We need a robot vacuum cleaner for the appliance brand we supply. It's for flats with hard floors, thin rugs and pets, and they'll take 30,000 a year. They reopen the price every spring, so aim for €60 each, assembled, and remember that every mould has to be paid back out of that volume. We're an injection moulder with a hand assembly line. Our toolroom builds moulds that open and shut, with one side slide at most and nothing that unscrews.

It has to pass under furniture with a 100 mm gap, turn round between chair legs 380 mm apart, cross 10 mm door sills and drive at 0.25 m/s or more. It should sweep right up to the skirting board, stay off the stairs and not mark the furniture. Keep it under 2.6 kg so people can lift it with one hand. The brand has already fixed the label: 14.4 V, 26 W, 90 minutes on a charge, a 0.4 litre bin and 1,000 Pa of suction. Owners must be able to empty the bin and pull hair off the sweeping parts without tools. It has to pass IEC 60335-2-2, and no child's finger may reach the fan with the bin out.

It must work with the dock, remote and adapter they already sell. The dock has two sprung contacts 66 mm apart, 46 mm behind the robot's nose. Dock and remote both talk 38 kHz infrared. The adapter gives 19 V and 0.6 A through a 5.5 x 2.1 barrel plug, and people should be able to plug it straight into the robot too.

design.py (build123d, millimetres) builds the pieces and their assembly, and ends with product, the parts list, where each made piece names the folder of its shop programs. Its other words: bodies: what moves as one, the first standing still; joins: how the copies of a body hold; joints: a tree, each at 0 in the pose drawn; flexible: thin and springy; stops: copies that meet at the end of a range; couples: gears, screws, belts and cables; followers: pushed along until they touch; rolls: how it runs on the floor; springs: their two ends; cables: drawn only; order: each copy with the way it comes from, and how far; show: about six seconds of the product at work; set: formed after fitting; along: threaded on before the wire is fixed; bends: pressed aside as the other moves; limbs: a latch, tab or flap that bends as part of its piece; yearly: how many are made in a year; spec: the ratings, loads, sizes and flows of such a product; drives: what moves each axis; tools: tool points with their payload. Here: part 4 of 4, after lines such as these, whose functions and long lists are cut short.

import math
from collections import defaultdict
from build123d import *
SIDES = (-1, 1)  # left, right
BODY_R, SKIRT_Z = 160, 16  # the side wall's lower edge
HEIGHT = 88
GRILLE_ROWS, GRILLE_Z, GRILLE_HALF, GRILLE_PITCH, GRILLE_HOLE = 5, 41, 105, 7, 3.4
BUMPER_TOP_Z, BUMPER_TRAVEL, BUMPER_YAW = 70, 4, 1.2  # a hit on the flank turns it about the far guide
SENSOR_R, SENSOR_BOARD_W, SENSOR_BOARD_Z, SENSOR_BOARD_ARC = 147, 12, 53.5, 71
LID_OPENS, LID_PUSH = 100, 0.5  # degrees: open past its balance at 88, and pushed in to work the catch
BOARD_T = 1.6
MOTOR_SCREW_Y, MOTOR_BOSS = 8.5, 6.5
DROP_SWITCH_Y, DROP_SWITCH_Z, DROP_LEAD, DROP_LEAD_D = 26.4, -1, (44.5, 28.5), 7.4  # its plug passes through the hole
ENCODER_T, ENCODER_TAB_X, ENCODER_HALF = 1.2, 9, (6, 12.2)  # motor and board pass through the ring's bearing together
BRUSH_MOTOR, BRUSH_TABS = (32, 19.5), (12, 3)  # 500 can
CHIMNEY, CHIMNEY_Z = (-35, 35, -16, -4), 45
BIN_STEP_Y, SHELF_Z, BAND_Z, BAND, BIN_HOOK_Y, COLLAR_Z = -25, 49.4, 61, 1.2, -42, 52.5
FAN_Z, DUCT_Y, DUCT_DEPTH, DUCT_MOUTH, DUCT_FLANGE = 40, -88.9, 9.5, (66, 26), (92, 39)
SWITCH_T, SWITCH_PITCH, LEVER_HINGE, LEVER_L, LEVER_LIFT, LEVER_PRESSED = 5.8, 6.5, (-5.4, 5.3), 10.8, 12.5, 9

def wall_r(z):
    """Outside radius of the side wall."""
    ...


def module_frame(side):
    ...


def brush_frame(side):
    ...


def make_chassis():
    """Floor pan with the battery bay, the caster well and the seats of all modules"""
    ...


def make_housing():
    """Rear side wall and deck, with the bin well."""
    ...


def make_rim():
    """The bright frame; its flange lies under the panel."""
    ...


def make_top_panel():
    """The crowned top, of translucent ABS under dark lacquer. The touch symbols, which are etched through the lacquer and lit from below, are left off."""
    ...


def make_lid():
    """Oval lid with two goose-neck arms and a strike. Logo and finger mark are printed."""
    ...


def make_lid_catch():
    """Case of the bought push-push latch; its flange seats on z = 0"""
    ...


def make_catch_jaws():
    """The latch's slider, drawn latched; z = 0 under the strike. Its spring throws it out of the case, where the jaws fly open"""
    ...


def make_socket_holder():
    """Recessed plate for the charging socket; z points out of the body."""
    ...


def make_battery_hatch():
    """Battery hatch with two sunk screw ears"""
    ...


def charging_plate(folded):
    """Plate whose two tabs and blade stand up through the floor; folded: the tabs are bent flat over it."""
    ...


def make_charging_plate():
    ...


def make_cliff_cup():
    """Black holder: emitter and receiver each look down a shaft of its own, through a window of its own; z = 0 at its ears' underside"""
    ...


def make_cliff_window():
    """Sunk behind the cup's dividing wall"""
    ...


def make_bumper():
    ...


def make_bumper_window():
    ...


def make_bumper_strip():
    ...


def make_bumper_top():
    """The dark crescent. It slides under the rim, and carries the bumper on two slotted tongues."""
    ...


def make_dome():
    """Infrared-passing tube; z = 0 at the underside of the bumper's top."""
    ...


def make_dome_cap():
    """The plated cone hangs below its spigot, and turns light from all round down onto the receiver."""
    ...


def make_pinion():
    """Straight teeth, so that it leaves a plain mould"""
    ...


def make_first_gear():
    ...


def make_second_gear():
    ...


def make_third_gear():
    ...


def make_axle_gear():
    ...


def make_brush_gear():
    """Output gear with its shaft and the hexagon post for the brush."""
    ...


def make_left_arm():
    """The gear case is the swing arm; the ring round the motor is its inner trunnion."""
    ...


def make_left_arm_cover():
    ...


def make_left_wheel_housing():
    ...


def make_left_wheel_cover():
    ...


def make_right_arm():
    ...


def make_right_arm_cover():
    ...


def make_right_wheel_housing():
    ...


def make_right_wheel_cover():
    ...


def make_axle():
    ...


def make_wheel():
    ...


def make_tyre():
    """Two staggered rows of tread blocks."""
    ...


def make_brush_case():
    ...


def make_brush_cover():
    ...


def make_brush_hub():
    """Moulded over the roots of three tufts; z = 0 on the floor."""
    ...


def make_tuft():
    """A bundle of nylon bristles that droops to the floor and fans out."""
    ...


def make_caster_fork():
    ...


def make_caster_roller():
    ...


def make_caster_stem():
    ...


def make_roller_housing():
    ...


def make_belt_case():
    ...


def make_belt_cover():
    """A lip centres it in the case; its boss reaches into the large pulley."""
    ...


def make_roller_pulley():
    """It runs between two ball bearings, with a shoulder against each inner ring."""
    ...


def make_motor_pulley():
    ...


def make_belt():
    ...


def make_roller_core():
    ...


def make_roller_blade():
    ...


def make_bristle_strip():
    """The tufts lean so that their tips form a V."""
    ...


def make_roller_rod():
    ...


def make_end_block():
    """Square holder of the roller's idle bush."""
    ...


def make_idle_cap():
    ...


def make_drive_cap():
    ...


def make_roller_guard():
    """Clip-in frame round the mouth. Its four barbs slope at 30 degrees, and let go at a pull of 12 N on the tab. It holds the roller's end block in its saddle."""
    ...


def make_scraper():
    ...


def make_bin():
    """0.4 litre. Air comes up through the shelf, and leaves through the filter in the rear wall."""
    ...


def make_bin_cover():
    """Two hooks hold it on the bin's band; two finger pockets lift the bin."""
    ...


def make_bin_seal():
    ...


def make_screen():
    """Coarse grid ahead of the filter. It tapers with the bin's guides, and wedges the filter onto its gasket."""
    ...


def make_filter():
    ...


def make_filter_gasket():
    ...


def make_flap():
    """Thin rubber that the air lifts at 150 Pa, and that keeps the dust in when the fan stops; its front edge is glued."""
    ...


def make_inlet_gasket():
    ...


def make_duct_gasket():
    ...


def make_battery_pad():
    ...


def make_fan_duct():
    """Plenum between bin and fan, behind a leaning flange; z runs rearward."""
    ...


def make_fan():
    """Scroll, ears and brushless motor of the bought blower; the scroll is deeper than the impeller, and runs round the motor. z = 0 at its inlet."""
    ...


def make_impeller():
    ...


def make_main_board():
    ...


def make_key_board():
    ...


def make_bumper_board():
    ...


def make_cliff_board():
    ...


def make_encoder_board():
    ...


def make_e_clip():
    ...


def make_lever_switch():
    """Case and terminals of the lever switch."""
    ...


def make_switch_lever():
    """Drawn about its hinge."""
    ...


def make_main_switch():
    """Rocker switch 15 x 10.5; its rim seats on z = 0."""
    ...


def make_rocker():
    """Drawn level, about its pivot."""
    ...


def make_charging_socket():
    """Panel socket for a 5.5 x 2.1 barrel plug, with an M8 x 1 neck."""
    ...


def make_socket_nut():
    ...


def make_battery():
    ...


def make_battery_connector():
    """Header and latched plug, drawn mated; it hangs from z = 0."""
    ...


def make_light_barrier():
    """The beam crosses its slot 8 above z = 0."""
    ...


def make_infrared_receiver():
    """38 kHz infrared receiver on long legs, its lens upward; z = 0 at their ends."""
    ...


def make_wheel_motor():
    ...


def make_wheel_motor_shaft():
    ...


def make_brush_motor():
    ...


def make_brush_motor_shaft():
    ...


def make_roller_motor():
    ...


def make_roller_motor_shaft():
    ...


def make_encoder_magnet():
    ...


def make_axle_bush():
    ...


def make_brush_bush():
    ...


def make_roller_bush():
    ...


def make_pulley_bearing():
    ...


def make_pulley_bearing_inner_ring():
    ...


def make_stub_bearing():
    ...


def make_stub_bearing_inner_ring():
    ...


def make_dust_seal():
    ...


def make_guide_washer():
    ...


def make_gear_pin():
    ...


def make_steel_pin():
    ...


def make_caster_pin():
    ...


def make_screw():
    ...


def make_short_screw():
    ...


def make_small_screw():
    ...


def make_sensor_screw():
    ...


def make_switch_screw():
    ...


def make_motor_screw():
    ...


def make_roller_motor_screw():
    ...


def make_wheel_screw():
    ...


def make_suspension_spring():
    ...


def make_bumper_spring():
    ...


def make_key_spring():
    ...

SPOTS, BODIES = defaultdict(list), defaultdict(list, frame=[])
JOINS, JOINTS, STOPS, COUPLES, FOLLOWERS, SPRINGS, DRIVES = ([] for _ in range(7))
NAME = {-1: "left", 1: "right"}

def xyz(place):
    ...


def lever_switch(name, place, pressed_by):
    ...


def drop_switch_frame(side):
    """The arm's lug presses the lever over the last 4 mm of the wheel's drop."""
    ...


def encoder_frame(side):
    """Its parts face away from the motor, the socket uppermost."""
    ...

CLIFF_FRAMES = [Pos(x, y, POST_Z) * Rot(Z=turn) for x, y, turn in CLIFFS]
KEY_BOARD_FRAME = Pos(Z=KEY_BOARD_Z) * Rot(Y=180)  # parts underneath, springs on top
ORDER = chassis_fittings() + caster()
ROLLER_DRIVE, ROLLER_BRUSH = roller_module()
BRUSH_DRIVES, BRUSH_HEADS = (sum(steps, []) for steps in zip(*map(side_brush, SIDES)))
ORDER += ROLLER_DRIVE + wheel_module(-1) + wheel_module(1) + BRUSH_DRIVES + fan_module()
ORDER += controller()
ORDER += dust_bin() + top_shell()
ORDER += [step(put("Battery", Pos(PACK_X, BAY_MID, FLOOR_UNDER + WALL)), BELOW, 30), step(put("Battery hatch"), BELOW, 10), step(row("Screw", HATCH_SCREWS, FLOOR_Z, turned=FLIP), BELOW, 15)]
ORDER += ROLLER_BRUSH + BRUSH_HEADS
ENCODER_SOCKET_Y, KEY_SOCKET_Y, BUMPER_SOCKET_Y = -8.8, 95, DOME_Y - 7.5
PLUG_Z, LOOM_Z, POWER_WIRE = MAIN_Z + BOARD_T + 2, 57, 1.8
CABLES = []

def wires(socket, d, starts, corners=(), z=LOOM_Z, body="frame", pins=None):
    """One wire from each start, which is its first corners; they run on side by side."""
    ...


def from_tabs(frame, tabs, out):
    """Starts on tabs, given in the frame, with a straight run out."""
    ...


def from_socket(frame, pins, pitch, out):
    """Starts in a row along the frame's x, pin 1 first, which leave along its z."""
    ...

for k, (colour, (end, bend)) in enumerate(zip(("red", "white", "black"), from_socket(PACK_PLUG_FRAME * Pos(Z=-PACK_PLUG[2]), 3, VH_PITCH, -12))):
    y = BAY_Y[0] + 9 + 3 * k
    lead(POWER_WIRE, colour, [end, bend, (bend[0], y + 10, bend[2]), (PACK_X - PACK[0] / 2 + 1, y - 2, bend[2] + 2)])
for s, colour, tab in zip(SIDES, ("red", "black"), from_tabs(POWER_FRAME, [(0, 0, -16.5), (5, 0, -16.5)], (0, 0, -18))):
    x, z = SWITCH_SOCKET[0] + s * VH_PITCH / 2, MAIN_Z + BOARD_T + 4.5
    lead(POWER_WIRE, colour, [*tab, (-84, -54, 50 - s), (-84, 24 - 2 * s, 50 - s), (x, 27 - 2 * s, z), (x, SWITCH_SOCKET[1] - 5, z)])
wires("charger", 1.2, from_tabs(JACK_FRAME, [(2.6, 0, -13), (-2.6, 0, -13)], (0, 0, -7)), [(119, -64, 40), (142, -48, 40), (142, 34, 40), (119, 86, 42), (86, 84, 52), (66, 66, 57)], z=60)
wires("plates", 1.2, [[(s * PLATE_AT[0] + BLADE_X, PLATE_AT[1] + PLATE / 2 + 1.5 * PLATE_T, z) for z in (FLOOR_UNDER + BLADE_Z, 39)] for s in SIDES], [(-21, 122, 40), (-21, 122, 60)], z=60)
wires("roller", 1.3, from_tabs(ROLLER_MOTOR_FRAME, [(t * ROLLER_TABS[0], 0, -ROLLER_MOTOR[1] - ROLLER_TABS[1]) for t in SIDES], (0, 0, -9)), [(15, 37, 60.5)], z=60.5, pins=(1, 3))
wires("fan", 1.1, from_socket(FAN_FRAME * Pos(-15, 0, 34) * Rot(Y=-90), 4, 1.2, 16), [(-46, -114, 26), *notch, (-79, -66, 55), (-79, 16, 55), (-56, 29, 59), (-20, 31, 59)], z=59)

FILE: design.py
# The looms from the top shell have loops, so that they are plugged with the shell 70 mm up
wires("keys", 0.8, from_socket(KEY_BOARD_FRAME * Pos(0, KEY_SOCKET_Y, BOARD_T + 1.5) * Rot(Z=180), 8, 1, 5.4), [(0, 62, 55.5), (4, 53, 60), (38, 53, 61), (38, 45, 64), (14, 46, 64)], z=64)
wires("bumper", 0.8, from_socket(Pos(0, BUMPER_SOCKET_Y, SENSOR_BOARD_Z + BOARD_T + 1.5) * Rot(Z=180), 9, 1, 7.4), [(0, 112, 63.5), (8, 104, 63.5), (29, 104, 63.5), (29, 104, 56), (14, 104, 57)], z=58.5, body="bumper")
wires("front cliff", 0.8, from_socket(CLIFF_FRAMES[0] * Pos(Z=4) * Rot(Z=-90), 3, 1, 17), [(21, 123, 42), (21, 123, LOOM_Z)])
for s, cliff, rear in zip(SIDES, CLIFF_FRAMES[1:], CLIFF_FRAMES[3:]):
    wires(NAME[s] + " rear cliff", 0.8, from_socket(rear * Pos(Z=4) * Rot(Z=-90), 3, 1, 20), [(s * 77, -50, 66.2), (s * 77, 38, 66.2), (s * 37, 39, 55)], z=55)
    wires(NAME[s] + " cliff", 0.8, from_socket(cliff * Pos(Z=4) * Rot(Z=-90), 3, 1, 20), [(s * 122, 80, 45), (s * 74, 82, 49), (s * 56, 83, LOOM_Z)])
    socket = encoder_frame(s) * Pos(0, ENCODER_SOCKET_Y, ENCODER_T + 1.5) * Rot(Z=180)
    wires(NAME[s] + " wheel", 1, [[pin, out, (*out[:2], LOOM_Z)] for pin, out in from_socket(socket, 5, 1.25, 8.3)], body=NAME[s] + " arm")
    # The right brush motor's leads are swapped at its tabs, so that both brushes sweep inward
    wires(NAME[s] + " brush", 1.2, from_tabs(brush_frame(s), [(-s * t * BRUSH_TABS[0], 0, -BRUSH_MOTOR[1] - BRUSH_TABS[1]) for t in SIDES], (0, 0, -6)), z=60.5)
    hole = [xyz(module_frame(s) * Pos(DROP_LEAD[0], -s * DROP_LEAD[1], z)) for z in (1.9, -13)]
    wires(NAME[s] + " drop", 1, [[xyz(drop_switch_frame(s) * Pos(x, -5, SWITCH_T / 2))] for x in (-5.08, 0)], [*hole, (s * 82, 18, 66.2), (s * 80, 38, 66.2), (s * 62, 60, 58)], z=58)

if __name__ == "__main__":
    chassis = make_chassis()
    housing = make_housing()
    rim = make_rim()
    top_panel = make_top_panel()
    lid = make_lid()
    lid_catch = make_lid_catch()
    catch_jaws = make_catch_jaws()
    socket_holder = make_socket_holder()
    battery_hatch = make_battery_hatch()
    charging_plate = make_charging_plate()
    cliff_cup = make_cliff_cup()
    cliff_window = make_cliff_window()
    bumper = make_bumper()
    bumper_window = make_bumper_window()
    bumper_strip = make_bumper_strip()
    bumper_top = make_bumper_top()
    dome = make_dome()
    dome_cap = make_dome_cap()
    pinion = make_pinion()
    first_gear = make_first_gear()
    second_gear = make_second_gear()
    third_gear = make_third_gear()
    axle_gear = make_axle_gear()
    brush_gear = make_brush_gear()
    left_arm = make_left_arm()
    left_arm_cover = make_left_arm_cover()
    left_wheel_housing = make_left_wheel_housing()
    left_wheel_cover = make_left_wheel_cover()
    right_arm = make_right_arm()
    right_arm_cover = make_right_arm_cover()
    right_wheel_housing = make_right_wheel_housing()
    right_wheel_cover = make_right_wheel_cover()
    axle = make_axle()
    wheel = make_wheel()
    tyre = make_tyre()
    brush_case = make_brush_case()
    brush_cover = make_brush_cover()
    brush_hub = make_brush_hub()
    caster_fork = make_caster_fork()
    caster_roller = make_caster_roller()
    caster_stem = make_caster_stem()
    roller_housing = make_roller_housing()
    belt_case = make_belt_case()
    belt_cover = make_belt_cover()
    roller_pulley = make_roller_pulley()
    motor_pulley = make_motor_pulley()
    roller_core = make_roller_core()
    roller_blade = make_roller_blade()
    roller_rod = make_roller_rod()
    idle_cap = make_idle_cap()
    drive_cap = make_drive_cap()
    end_block = make_end_block()
    roller_guard = make_roller_guard()
    scraper = make_scraper()
    dust_box = make_bin()
    bin_cover = make_bin_cover()
    bin_seal = make_bin_seal()
    screen = make_screen()
    filter_gasket = make_filter_gasket()
    flap = make_flap()
    inlet_gasket = make_inlet_gasket()
    duct_gasket = make_duct_gasket()
    battery_pad = make_battery_pad()
    fan_duct = make_fan_duct()
    main_board = make_main_board()
    key_board = make_key_board()
    bumper_board = make_bumper_board()
    cliff_board = make_cliff_board()
    encoder_board = make_encoder_board()
    suspension_spring = make_suspension_spring()
    bumper_spring = make_bumper_spring()
    key_spring = make_key_spring()
    wheel_motor = make_wheel_motor()
    wheel_motor_shaft = make_wheel_motor_shaft()
    brush_motor = make_brush_motor()
    brush_motor_shaft = make_brush_motor_shaft()
    roller_motor = make_roller_motor()
    roller_motor_shaft = make_roller_motor_shaft()
    fan = make_fan()
    impeller = make_impeller()
    battery = make_battery()
    battery_connector = make_battery_connector()
    fine_filter = make_filter()
    belt = make_belt()
    tuft = make_tuft()
    bristle_strip = make_bristle_strip()
    encoder_magnet = make_encoder_magnet()
    infrared_receiver = make_infrared_receiver()
    light_barrier = make_light_barrier()
    lever_switch = make_lever_switch()
    switch_lever = make_switch_lever()
    main_switch = make_main_switch()
    rocker = make_rocker()
    charging_socket = make_charging_socket()
    socket_nut = make_socket_nut()
    axle_bush = make_axle_bush()
    brush_bush = make_brush_bush()
    roller_bush = make_roller_bush()
    pulley_bearing = make_pulley_bearing()
    pulley_bearing_inner_ring = make_pulley_bearing_inner_ring()
    stub_bearing = make_stub_bearing()
    stub_bearing_inner_ring = make_stub_bearing_inner_ring()
    dust_seal = make_dust_seal()
    gear_pin = make_gear_pin()
    steel_pin = make_steel_pin()
    caster_pin = make_caster_pin()
    e_clip = make_e_clip()
    guide_washer = make_guide_washer()
    screw = make_screw()
    short_screw = make_short_screw()
    small_screw = make_small_screw()
    sensor_screw = make_sensor_screw()
    switch_screw = make_switch_screw()
    motor_screw = make_motor_screw()
    roller_motor_screw = make_roller_motor_screw()
    wheel_screw = make_wheel_screw()
    assembly = Compound(children=[
        *[place * chassis for place in SPOTS["Chassis"]],  # Chassis
        *[place * housing for place in SPOTS["Housing"]],  # Housing
        *[place * rim for place in SPOTS["Rim"]],  # Rim
        *[place * top_panel for place in SPOTS["Top panel"]],  # Top panel
        *[place * lid for place in SPOTS["Lid"]],  # Lid
        *[place * lid_catch for place in SPOTS["Lid catch"]],  # Lid catch
        *[place * catch_jaws for place in SPOTS["Catch jaws"]],  # Catch jaws
        *[place * socket_holder for place in SPOTS["Socket holder"]],  # Socket holder
        *[place * battery_hatch for place in SPOTS["Battery hatch"]],  # Battery hatch
        *[place * charging_plate for place in SPOTS["Charging plate"]],  # Charging plate
        *[place * cliff_cup for place in SPOTS["Cliff cup"]],  # Cliff cup
        *[place * cliff_window for place in SPOTS["Cliff window"]],  # Cliff window
        *[place * bumper for place in SPOTS["Bumper"]],  # Bumper
        *[place * bumper_window for place in SPOTS["Bumper window"]],  # Bumper window
        *[place * bumper_strip for place in SPOTS["Bumper strip"]],  # Bumper strip
        *[place * bumper_top for place in SPOTS["Bumper top"]],  # Bumper top
        *[place * dome for place in SPOTS["Dome"]],  # Dome
        *[place * dome_cap for place in SPOTS["Dome cap"]],  # Dome cap
        *[place * pinion for place in SPOTS["Pinion"]],  # Pinion
        *[place * first_gear for place in SPOTS["First gear"]],  # First gear
        *[place * second_gear for place in SPOTS["Second gear"]],  # Second gear
        *[place * third_gear for place in SPOTS["Third gear"]],  # Third gear
        *[place * axle_gear for place in SPOTS["Axle gear"]],  # Axle gear
        *[place * brush_gear for place in SPOTS["Brush gear"]],  # Brush gear
        *[place * left_arm for place in SPOTS["Left arm"]],  # Left arm
        *[place * left_arm_cover for place in SPOTS["Left arm cover"]],  # Left arm cover
        *[place * left_wheel_housing for place in SPOTS["Left wheel housing"]],  # Left wheel housing
        *[place * left_wheel_cover for place in SPOTS["Left wheel cover"]],  # Left wheel cover
        *[place * right_arm for place in SPOTS["Right arm"]],  # Right arm
        *[place * right_arm_cover for place in SPOTS["Right arm cover"]],  # Right arm cover
        *[place * right_wheel_housing for place in SPOTS["Right wheel housing"]],  # Right wheel housing
        *[place * right_wheel_cover for place in SPOTS["Right wheel cover"]],  # Right wheel cover
        *[place * axle for place in SPOTS["Axle"]],  # Axle
        *[place * wheel for place in SPOTS["Wheel"]],  # Wheel
        *[place * tyre for place in SPOTS["Tyre"]],  # Tyre
        *[place * brush_case for place in SPOTS["Brush case"]],  # Brush case
        *[place * brush_cover for place in SPOTS["Brush cover"]],  # Brush cover
        *[place * brush_hub for place in SPOTS["Brush hub"]],  # Brush hub
        *[place * caster_fork for place in SPOTS["Caster fork"]],  # Caster fork
        *[place * caster_roller for place in SPOTS["Caster roller"]],  # Caster roller
        *[place * caster_stem for place in SPOTS["Caster stem"]],  # Caster stem
        *[place * roller_housing for place in SPOTS["Roller housing"]],  # Roller housing
        *[place * belt_case for place in SPOTS["Belt case"]],  # Belt case
        *[place * belt_cover for place in SPOTS["Belt cover"]],  # Belt cover
        *[place * roller_pulley for place in SPOTS["Roller pulley"]],  # Roller pulley
        *[place * motor_pulley for place in SPOTS["Motor pulley"]],  # Motor pulley
        *[place * roller_core for place in SPOTS["Roller core"]],  # Roller core
        *[place * roller_blade for place in SPOTS["Roller blade"]],  # Roller blade
        *[place * roller_rod for place in SPOTS["Roller rod"]],  # Roller rod
        *[place * idle_cap for place in SPOTS["Idle cap"]],  # Idle cap
        *[place * drive_cap for place in SPOTS["Drive cap"]],  # Drive cap
        *[place * end_block for place in SPOTS["End block"]],  # End block
        *[place * roller_guard for place in SPOTS["Roller guard"]],  # Roller guard
        *[place * scraper for place in SPOTS["Scraper"]],  # Scraper
        *[place * dust_box for place in SPOTS["Bin"]],  # Bin
        *[place * bin_cover for place in SPOTS["Bin cover"]],  # Bin cover
        *[place * bin_seal for place in SPOTS["Bin seal"]],  # Bin seal
        *[place * screen for place in SPOTS["Screen"]],  # Screen
        *[place * filter_gasket for place in SPOTS["Filter gasket"]],  # Filter gasket
        *[place * flap for place in SPOTS["Flap"]],  # Flap
        *[place * inlet_gasket for place in SPOTS["Inlet gasket"]],  # Inlet gasket
        *[place * duct_gasket for place in SPOTS["Duct gasket"]],  # Duct gasket
        *[place * battery_pad for place in SPOTS["Battery pad"]],  # Battery pad
        *[place * fan_duct for place in SPOTS["Fan duct"]],  # Fan duct
        *[place * main_board for place in SPOTS["Main board"]],  # Main board
        *[place * key_board for place in SPOTS["Key board"]],  # Key board
        *[place * bumper_board for place in SPOTS["Bumper board"]],  # Bumper board
        *[place * cliff_board for place in SPOTS["Cliff board"]],  # Cliff board
        *[place * encoder_board for place in SPOTS["Encoder board"]],  # Encoder board
        *[place * suspension_spring for place in SPOTS["Suspension spring"]],  # Suspension spring
        *[place * bumper_spring for place in SPOTS["Bumper spring"]],  # Bumper spring
        *[place * key_spring for place in SPOTS["Key spring"]],  # Key spring
        *[place * wheel_motor for place in SPOTS["Wheel motor"]],  # Wheel motor
        *[place * wheel_motor_shaft for place in SPOTS["Wheel motor shaft"]],  # Wheel motor shaft
        *[place * brush_motor for place in SPOTS["Brush motor"]],  # Brush motor
        *[place * brush_motor_shaft for place in SPOTS["Brush motor shaft"]],  # Brush motor shaft
        *[place * roller_motor for place in SPOTS["Roller motor"]],  # Roller motor
        *[place * roller_motor_shaft for place in SPOTS["Roller motor shaft"]],  # Roller motor shaft
        *[place * fan for place in SPOTS["Fan"]],  # Fan
        *[place * impeller for place in SPOTS["Impeller"]],  # Impeller
        *[place * battery for place in SPOTS["Battery"]],  # Battery
        *[place * battery_connector for place in SPOTS["Battery connector"]],  # Battery connector
        *[place * fine_filter for place in SPOTS["Filter"]],  # Filter
        *[place * belt for place in SPOTS["Belt"]],  # Belt
        *[place * tuft for place in SPOTS["Tuft"]],  # Tuft
        *[place * bristle_strip for place in SPOTS["Bristle strip"]],  # Bristle strip
        *[place * encoder_magnet for place in SPOTS["Encoder magnet"]],  # Encoder magnet
        *[place * infrared_receiver for place in SPOTS["Infrared receiver"]],  # Infrared receiver
        *[place * light_barrier for place in SPOTS["Light barrier"]],  # Light barrier
        *[place * lever_switch for place in SPOTS["Lever switch"]],  # Lever switch
        *[place * switch_lever for place in SPOTS["Switch lever"]],  # Switch lever
        *[place * main_switch for place in SPOTS["Main switch"]],  # Main switch
        *[place * rocker for place in SPOTS["Rocker"]],  # Rocker
        *[place * charging_socket for place in SPOTS["Charging socket"]],  # Charging socket
        *[place * socket_nut for place in SPOTS["Socket nut"]],  # Socket nut
        *[place * axle_bush for place in SPOTS["Axle bush"]],  # Axle bush
        *[place * brush_bush for place in SPOTS["Brush bush"]],  # Brush bush
        *[place * roller_bush for place in SPOTS["Roller bush"]],  # Roller bush
        *[place * pulley_bearing for place in SPOTS["Pulley bearing"]],  # Pulley bearing
        *[place * pulley_bearing_inner_ring for place in SPOTS["Pulley bearing inner ring"]],  # Pulley bearing inner ring
        *[place * stub_bearing for place in SPOTS["Stub bearing"]],  # Stub bearing
        *[place * stub_bearing_inner_ring for place in SPOTS["Stub bearing inner ring"]],  # Stub bearing inner ring
        *[place * dust_seal for place in SPOTS["Dust seal"]],  # Dust seal
        *[place * gear_pin for place in SPOTS["Gear pin"]],  # Gear pin
        *[place * steel_pin for place in SPOTS["Steel pin"]],  # Steel pin
        *[place * caster_pin for place in SPOTS["Caster pin"]],  # Caster pin
        *[place * e_clip for place in SPOTS["E-clip"]],  # E-clip
        *[place * guide_washer for place in SPOTS["Guide washer"]],  # Guide washer
        *[place * screw for place in SPOTS["Screw"]],  # Screw
        *[place * short_screw for place in SPOTS["Short screw"]],  # Short screw
        *[place * small_screw for place in SPOTS["Small screw"]],  # Small screw
        *[place * sensor_screw for place in SPOTS["Sensor screw"]],  # Sensor screw
        *[place * switch_screw for place in SPOTS["Switch screw"]],  # Switch screw
        *[place * motor_screw for place in SPOTS["Motor screw"]],  # Motor screw
        *[place * roller_motor_screw for place in SPOTS["Roller motor screw"]],  # Roller motor screw
        *[place * wheel_screw for place in SPOTS["Wheel screw"]],  # Wheel screw
    ])

BLACK, GREY, WHITE, IVORY, GREEN = "#101013 plastic", "dark grey plastic", "white plastic", "#e8e0c8 plastic", "green plastic"
BLUE, DARK, PURPLE, RUBBER, FOAM = "#1f2b66 paint", "#1a1016 plastic", "#7a3f96 plastic", "black rubber", "dark grey rubber"
WHEEL_DRIVE = "DC motor 370, 12 V 6000 rpm 3.5 W, stall 1.3 A, with knurled shaft and tail shaft"
BRUSH_DRIVE = "DC motor 500, 12 V 3600 rpm 1.1 W, stall 0.4 A, with knurled shaft"
ROLLER_DRIVE_MOTOR = "DC motor 395, 12 V 4400 rpm 6 W, stall 2 A, with knurled shaft"
BLOWER = "brushless fan motor with blower and driver, 14.4 V 15 W, 19000 rpm, 1100 Pa"
LATCH = "snap-in push-push latch 10 x 5.6 x 11, 5 N to work, holds 20 N"
MICROSWITCH = "lever microswitch 12.8 x 6.5 x 5.8, 1 A, solder pins"
ROCKER = "snap-in rocker switch KCD11, 15 x 10.5, 1-pole, 6 A"
BRONZE = {"material": "sintered bronze SINT-A50, oil-soaked", "finish": "bronze, brass-coloured"}


def tapped(d, pitch, y):
    return [{"male": False, "d": d, "pitch": pitch, "from": [0, s * y, 0], "to": [0, s * y, -3.5]} for s in SIDES]


product = {
    "name": "Robot vacuum cleaner",
    "yearly": 30000,
    "pieces": {
        "Chassis": {"folder": "chassis", "material": "ABS", "finish": BLACK},
        "Housing": {"folder": "housing", "material": "ABS", "finish": BLACK},
        "Rim": {"folder": "rim", "material": "ABS", "finish": "chrome"},
        "Top panel": {"folder": "top_panel", "material": "ABS", "finish": BLUE},
        "Lid": {"folder": "lid", "material": "ABS", "finish": BLUE},
        "Lid catch": {"bought": LATCH, "material": "acetal (POM)", "finish": BLACK, "grams": 0.5},
        "Catch jaws": {"bought": LATCH, "material": "acetal (POM)", "finish": WHITE, "grams": 0.1, "flexible": True},
        "Socket holder": {"folder": "socket_holder", "material": "ABS", "finish": BLACK},
        "Battery hatch": {"folder": "battery_hatch", "material": "ABS", "finish": BLACK},
        "Charging plate": {"folder": "charging_plate", "material": "brass C260", "finish": "nickel", "set": True},
        "Cliff cup": {"folder": "cliff_cup", "material": "ABS", "finish": BLACK},
        "Cliff window": {"folder": "cliff_window", "material": "PC", "finish": "clear"},
        "Bumper": {"folder": "bumper", "material": "ABS", "finish": BLACK},
        "Bumper window": {"folder": "bumper_window", "material": "PC", "finish": DARK},
        "Bumper strip": {"folder": "bumper_strip", "material": "rubber", "finish": RUBBER},
        "Bumper top": {"folder": "bumper_top", "material": "ABS", "finish": "#0d1230 paint"},
        "Dome": {"folder": "dome", "material": "PC", "finish": DARK},
        "Dome cap": {"folder": "dome_cap", "material": "ABS", "finish": "chrome"},
        "Pinion": {"folder": "pinion", "material": "acetal (POM)", "finish": WHITE},
        "First gear": {"folder": "first_gear", "material": "PA6", "finish": IVORY},
        "Second gear": {"folder": "second_gear", "material": "acetal (POM)", "finish": WHITE},
        "Third gear": {"folder": "third_gear", "material": "PA6", "finish": IVORY},
        "Axle gear": {"folder": "axle_gear", "material": "acetal (POM)", "finish": WHITE},
        "Brush gear": {"folder": "brush_gear", "material": "PA6", "finish": IVORY},
        "Left arm": {"folder": "left_arm", "material": "acetal (POM)", "finish": BLACK},
        "Left arm cover": {"folder": "left_arm_cover", "material": "acetal (POM)", "finish": BLACK},
        "Left wheel housing": {"folder": "left_wheel_housing", "material": "ABS", "finish": BLACK},
        "Left wheel cover": {"folder": "left_wheel_cover", "material": "ABS", "finish": BLACK},
        "Right arm": {"folder": "right_arm", "material": "acetal (POM)", "finish": BLACK},
        "Right arm cover": {"folder": "right_arm_cover", "material": "acetal (POM)", "finish": BLACK},
        "Right wheel housing": {"folder": "right_wheel_housing", "material": "ABS", "finish": BLACK},
        "Right wheel cover": {"folder": "right_wheel_cover", "material": "ABS", "finish": BLACK},
        "Axle": {"folder": "axle", "material": "free-cutting steel 11SMnPb30", "finish": "steel"},
        "Wheel": {"folder": "wheel", "material": "ABS", "finish": GREY},
        "Tyre": {"folder": "tyre", "material": "TPE", "finish": RUBBER},
        "Brush case": {"folder": "brush_case", "material": "acetal (POM)", "finish": BLACK},
        "Brush cover": {"folder": "brush_cover", "material": "acetal (POM)", "finish": BLACK},
        "Brush hub": {"folder": "brush_hub", "material": "TPU", "finish": RUBBER},
        "Caster fork": {"folder": "caster_fork", "material": "acetal (POM)", "finish": BLACK},
        "Caster roller": {"folder": "caster_roller", "material": "acetal (POM)", "finish": WHITE},
        "Caster stem": {"folder": "caster_stem", "material": "cold-heading steel C10C", "finish": "zinc steel"},
        "Roller housing": {"folder": "roller_housing", "material": "ABS", "finish": BLACK},
        "Belt case": {"folder": "belt_case", "material": "PA6", "finish": BLACK},
        "Belt cover": {"folder": "belt_cover", "material": "PA6", "finish": BLACK},
        "Roller pulley": {"folder": "roller_pulley", "material": "acetal (POM)", "finish": WHITE},
        "Motor pulley": {"folder": "motor_pulley", "material": "acetal (POM)", "finish": WHITE},
        "Roller core": {"folder": "roller_core", "material": "ABS", "finish": GREY},
        "Roller blade": {"folder": "roller_blade", "material": "TPE", "finish": PURPLE},
        "Roller rod": {"folder": "roller_rod", "material": "stainless steel 304", "finish": "stainless steel"},
        "Idle cap": {"folder": "idle_cap", "material": "ABS", "finish": GREY},
        "Drive cap": {"folder": "drive_cap", "material": "ABS", "finish": GREY},
        "End block": {"folder": "end_block", "material": "acetal (POM)", "finish": WHITE},
        "Roller guard": {"folder": "roller_guard", "material": "ABS", "finish": GREY},
        "Scraper": {"folder": "scraper", "material": "rubber", "finish": RUBBER},
        "Bin": {"folder": "bin", "material": "PC", "finish": "clear"},
        "Bin cover": {"folder": "bin_cover", "material": "PC", "finish": "clear"},
        "Bin seal": {"folder": "bin_seal", "material": "foam", "finish": FOAM},
        "Screen": {"folder": "screen", "material": "PP", "finish": GREY},
        "Filter gasket": {"folder": "filter_gasket", "material": "foam", "finish": FOAM},
        "Flap": {"folder": "flap", "material": "rubber", "finish": RUBBER},
        "Inlet gasket": {"folder": "inlet_gasket", "material": "foam", "finish": FOAM},
        "Duct gasket": {"folder": "duct_gasket", "material": "foam", "finish": FOAM},
        "Battery pad": {"folder": "battery_pad", "material": "foam", "finish": FOAM},
        "Fan duct": {"folder": "fan_duct", "material": "ABS", "finish": BLACK},
        "Main board": {"folder": "main_board", "material": "FR4", "finish": GREEN},
        "Key board": {"folder": "key_board", "material": "FR4", "finish": GREEN},
        "Bumper board": {"folder": "bumper_board", "material": "FR4", "finish": GREEN},
        "Cliff board": {"folder": "cliff_board", "material": "FR4", "finish": GREEN},
        "Encoder board": {"folder": "encoder_board", "material": "FR4", "finish": GREEN},
        "Suspension spring": {"folder": "suspension_spring", "material": "spring steel", "finish": "steel"},
        "Bumper spring": {"folder": "bumper_spring", "material": "spring steel", "finish": "steel"},
        "Key spring": {"folder": "key_spring", "material": "spring steel", "finish": "tin"},
        "Wheel motor": {"bought": WHEEL_DRIVE, "material": "steel", "finish": "zinc steel", "grams": 54, "threads": tapped(3, 0.5, MOTOR_SCREW_Y)},
        "Wheel motor shaft": {"bought": WHEEL_DRIVE, "material": "steel", "finish": "steel", "grams": 1.2},
        "Brush motor": {"bought": BRUSH_DRIVE, "material": "steel", "finish": "zinc steel", "grams": 44, "threads": tapped(3, 0.5, MOTOR_SCREW_Y)},
        "Brush motor shaft": {"bought": BRUSH_DRIVE, "material": "steel", "finish": "steel", "grams": 0.8},
        "Roller motor": {"bought": ROLLER_DRIVE_MOTOR, "material": "steel", "finish": "zinc steel", "grams": 98, "threads": tapped(2.5, 0.45, 8)},
        "Roller motor shaft": {"bought": ROLLER_DRIVE_MOTOR, "material": "steel", "finish": "steel", "grams": 2},
        "Fan": {"bought": BLOWER, "material": "PBT-GF30", "finish": BLACK, "grams": 95},
        "Impeller": {"bought": BLOWER, "material": "PBT-GF30", "finish": WHITE, "grams": 25},
        "Battery": {"bought": "lithium-ion battery pack 4 x 18650, 14.4 V 3 Ah, with protection board and thermistor", "finish": "blue plastic", "grams": 200},
        "Battery connector": {"bought": "JST VH latching connector, 3-pole, 3.96 pitch, 10 A, board header with plug", "material": "PA6", "finish": WHITE, "grams": 2.2},
        "Filter": {"bought": "pleated HEPA filter 80 x 46 x 10", "material": "paper", "finish": WHITE, "grams": 10},
        "Belt": {"bought": "timing belt round-tooth 2 mm, 6 wide, endless, 136 long, 68 teeth", "material": "rubber", "finish": RUBBER, "grams": 1.2, "flexible": True},
        "Tuft": {"bought": "nylon bristle bundle, 0.2 filament", "material": "nylon bristles", "finish": PURPLE, "grams": 0.4, "flexible": True},
        "Bristle strip": {"bought": "nylon strip brush, 129 long", "material": "nylon bristles", "finish": PURPLE, "grams": 3, "flexible": True},
        "Encoder magnet": {"bought": "multipole ferrite ring magnet 12 x 2 x 3", "material": "ferrite", "finish": "dark grey paint", "grams": 1.2},
        "Infrared receiver": {"bought": "infrared receiver module 38 kHz, 3.3 V", "material": "epoxy", "finish": BLACK, "grams": 0.4},
        "Light barrier": {"bought": "slotted photo-interrupter ITR9608, 5 mm gap", "material": "PC", "finish": BLACK, "grams": 0.6},
        "Lever switch": {"bought": MICROSWITCH, "material": "PBT-GF30", "finish": BLACK, "grams": 0.5},
        "Switch lever": {"bought": MICROSWITCH, "material": "stainless steel", "finish": "stainless steel", "grams": 0.1},
        "Main switch": {"bought": ROCKER, "material": "PA6", "finish": BLACK, "grams": 1.6},
        "Rocker": {"bought": ROCKER, "material": "PA6", "finish": BLACK, "grams": 0.3},
        "Charging socket": {"bought": "JACK 5.5x2.1"},
        "Socket nut": {"bought": "ISO4035 M8x1"},
        "Axle bush": {"bought": "sintered bronze bush 5 x 9 x 5", **BRONZE, "grams": 1.45},
        "Brush bush": {"bought": "sintered bronze bush 6 x 10 x 6", **BRONZE, "grams": 2},
        "Roller bush": {"bought": "sintered bronze bush 4 x 8 x 8", **BRONZE, "grams": 2},
        "Pulley bearing": {"bought": "BEARING 6801"},  # with rubber seals
        "Pulley bearing inner ring": {"bought": "BEARING 6801"},
        "Stub bearing": {"bought": "BEARING 685"},
        "Stub bearing inner ring": {"bought": "BEARING 685"},
        "Dust seal": {"bought": "felt sealing washer 6 x 10 x 1", "material": "felt", "finish": "grey felt", "grams": 0.02},
        "Gear pin": {"bought": "ISO2338 2x16"},
        "Steel pin": {"bought": "ISO2338 3x16"},
        "Caster pin": {"bought": "ISO2338 3x16"},
        "E-clip": {"bought": "DIN6799 3.2"},
        "Guide washer": {"bought": "large or penny washer ISO7093 M3, 9 x 0.8, zinc steel", "material": "steel", "finish": "zinc steel", "grams": 0.35},
        "Screw": {"bought": "TAPPING 2.9x9.5"},
        "Short screw": {"bought": "TAPPING 2.9x6.5"},
        "Small screw": {"bought": "TAPPING 2.2x6.5"},
        "Sensor screw": {"bought": "TAPPING 2.2x9.5"},
        "Switch screw": {"bought": "thread-forming pan screw for plastics 2 x 10", "material": "steel", "finish": "zinc steel", "grams": 0.25,
                         "threads": [{"male": True, "d": 2, "pitch": -0.9, "from": [0, 0, 0], "to": [0, 0, -10]}]},
        "Motor screw": {"bought": "ISO7045 M3x5"},  # with a thread-locking patch
        "Roller motor screw": {"bought": "ISO7045 M2.5x5"},  # with a thread-locking patch
        "Wheel screw": {"bought": "ISO7045 M2.5x8"},  # with a thread-locking patch
    },
    "bodies": dict(BODIES),
    "joins": JOINS,
    "joints": JOINTS,
    "stops": STOPS,
    "couples": COUPLES,
    "followers": FOLLOWERS,
    "springs": SPRINGS,
    "bends": [["Catch jaws-1", "Lid-1"], ["Tuft-6", "Wheel-2"], ["Tuft-6", "Tyre-2"]],  # a dropped wheel brushes the tufts aside
    "limbs": [{"name": "flap", "of": "Flap-1", "box": [[CHIMNEY[0] - 2, CHIMNEY[2] - 2, -1], [CHIMNEY[1] + 2, CHIMNEY[3] + 0.5, 1]],
               "at": [0, CHIMNEY[3] + 0.5, COLLAR_Z + 0.25], "axis": [-1, 0, 0], "range": [0, 70]}],
    "rolls": {"along": [0, 1, 0], "wheels": [["left wheel", "Tyre-1"], ["right wheel", "Tyre-2"], ["caster roller", "Caster roller-1"]]},
    "drives": DRIVES,
    "tools": [{"on": "Bin-1", "at": [0, BIN_HOOK_Y, FAN_Z], "payload_kg": 0.1}],  # a full bin
    # Rails: pack 14.4 V, 1.8 A running and 6.7 A with all motors stalled, on 10 A JST VH plugs and 20 AWG wire, through a slow 3.15 A fuse and the 6 A main switch.
    # 5 V 2 A step-down, fed through diodes from the pack or from the charger's inlet, so that a flat robot wakes; 3.3 V 0.8 A linear.
    # Charge: 19 V 0.6 A from plates or socket to a BQ24650, which alone holds 0.5 A and 16.8 V, watches the pack's thermistor, revives a flat pack and ends the charge.
    # Wheel motors, 1.3 A stall: one DRV8870 bridge each, limited to 0.85 A, with their Hall encoders on the 5-wire wheel looms. No brakes: the bridges short the leads.
    # Side brush motors, 0.4 A stall, and roller motor, 2 A stall: low-side AO3400A (5.7 A) with freewheel diode, shunt and a resettable fuse (0.2 A, 0.75 A), on their wire pairs.
    # Fan, 1.1 A: its own driver; supply, PWM and speed on the 4-wire fan loom.
    # Drop switches: inputs, on wire pairs. Keys with three lamps, and bumper sensors: 3.3 V, on their looms. The main switch cuts all drives.
    # Cliff sensors, on their looms, and the bumper's two light barriers, on the main board: their emitters are pulsed, and the dark reading is taken off the lit one.
    "cables": CABLES,
    "order": ORDER,
    "show": [
        {"move": {"roll": 300, "left brush": 720, "right brush": 720, "roller": 2160, "fan": 7200, "flap": 70}, "seconds": 2.4, "steady": True},
        {"move": {"bumper.slide": BUMPER_TRAVEL}, "seconds": 0.3},
        {"move": {"roll": 220, "bumper.slide": 0, "left brush": 1080, "right brush": 1080, "flap": 0}, "seconds": 0.9},
        {"move": {"lid": -LID_PUSH}, "seconds": 0.2},
        {"move": {"lid": LID_OPENS}, "seconds": 1.1},
        {"move": {"bin": 70}, "seconds": 1.2},
    ],
    "spec": {
        "size": [2 * BODY_R, None, HEIGHT],
        "grams": 2350,
        "volts": 14.4, "watts": 26, "run_hours": 1.5,
        "flows": [{"of": "air", "bar": 0.01, "in": [0, sum(CHIMNEY[2:]) / 2, CHIMNEY_Z - 2], "out": [0, BIN_HOOK_Y, FAN_Z], "open": {"flap": 70}, "bore": 8},
                  {"of": "air", "bar": 0.01, "in": [0, DUCT_Y, FAN_Z], "out": [0, 1.2 - wall_r(GRILLE_Z), GRILLE_Z], "bore": 3}],
    },
}
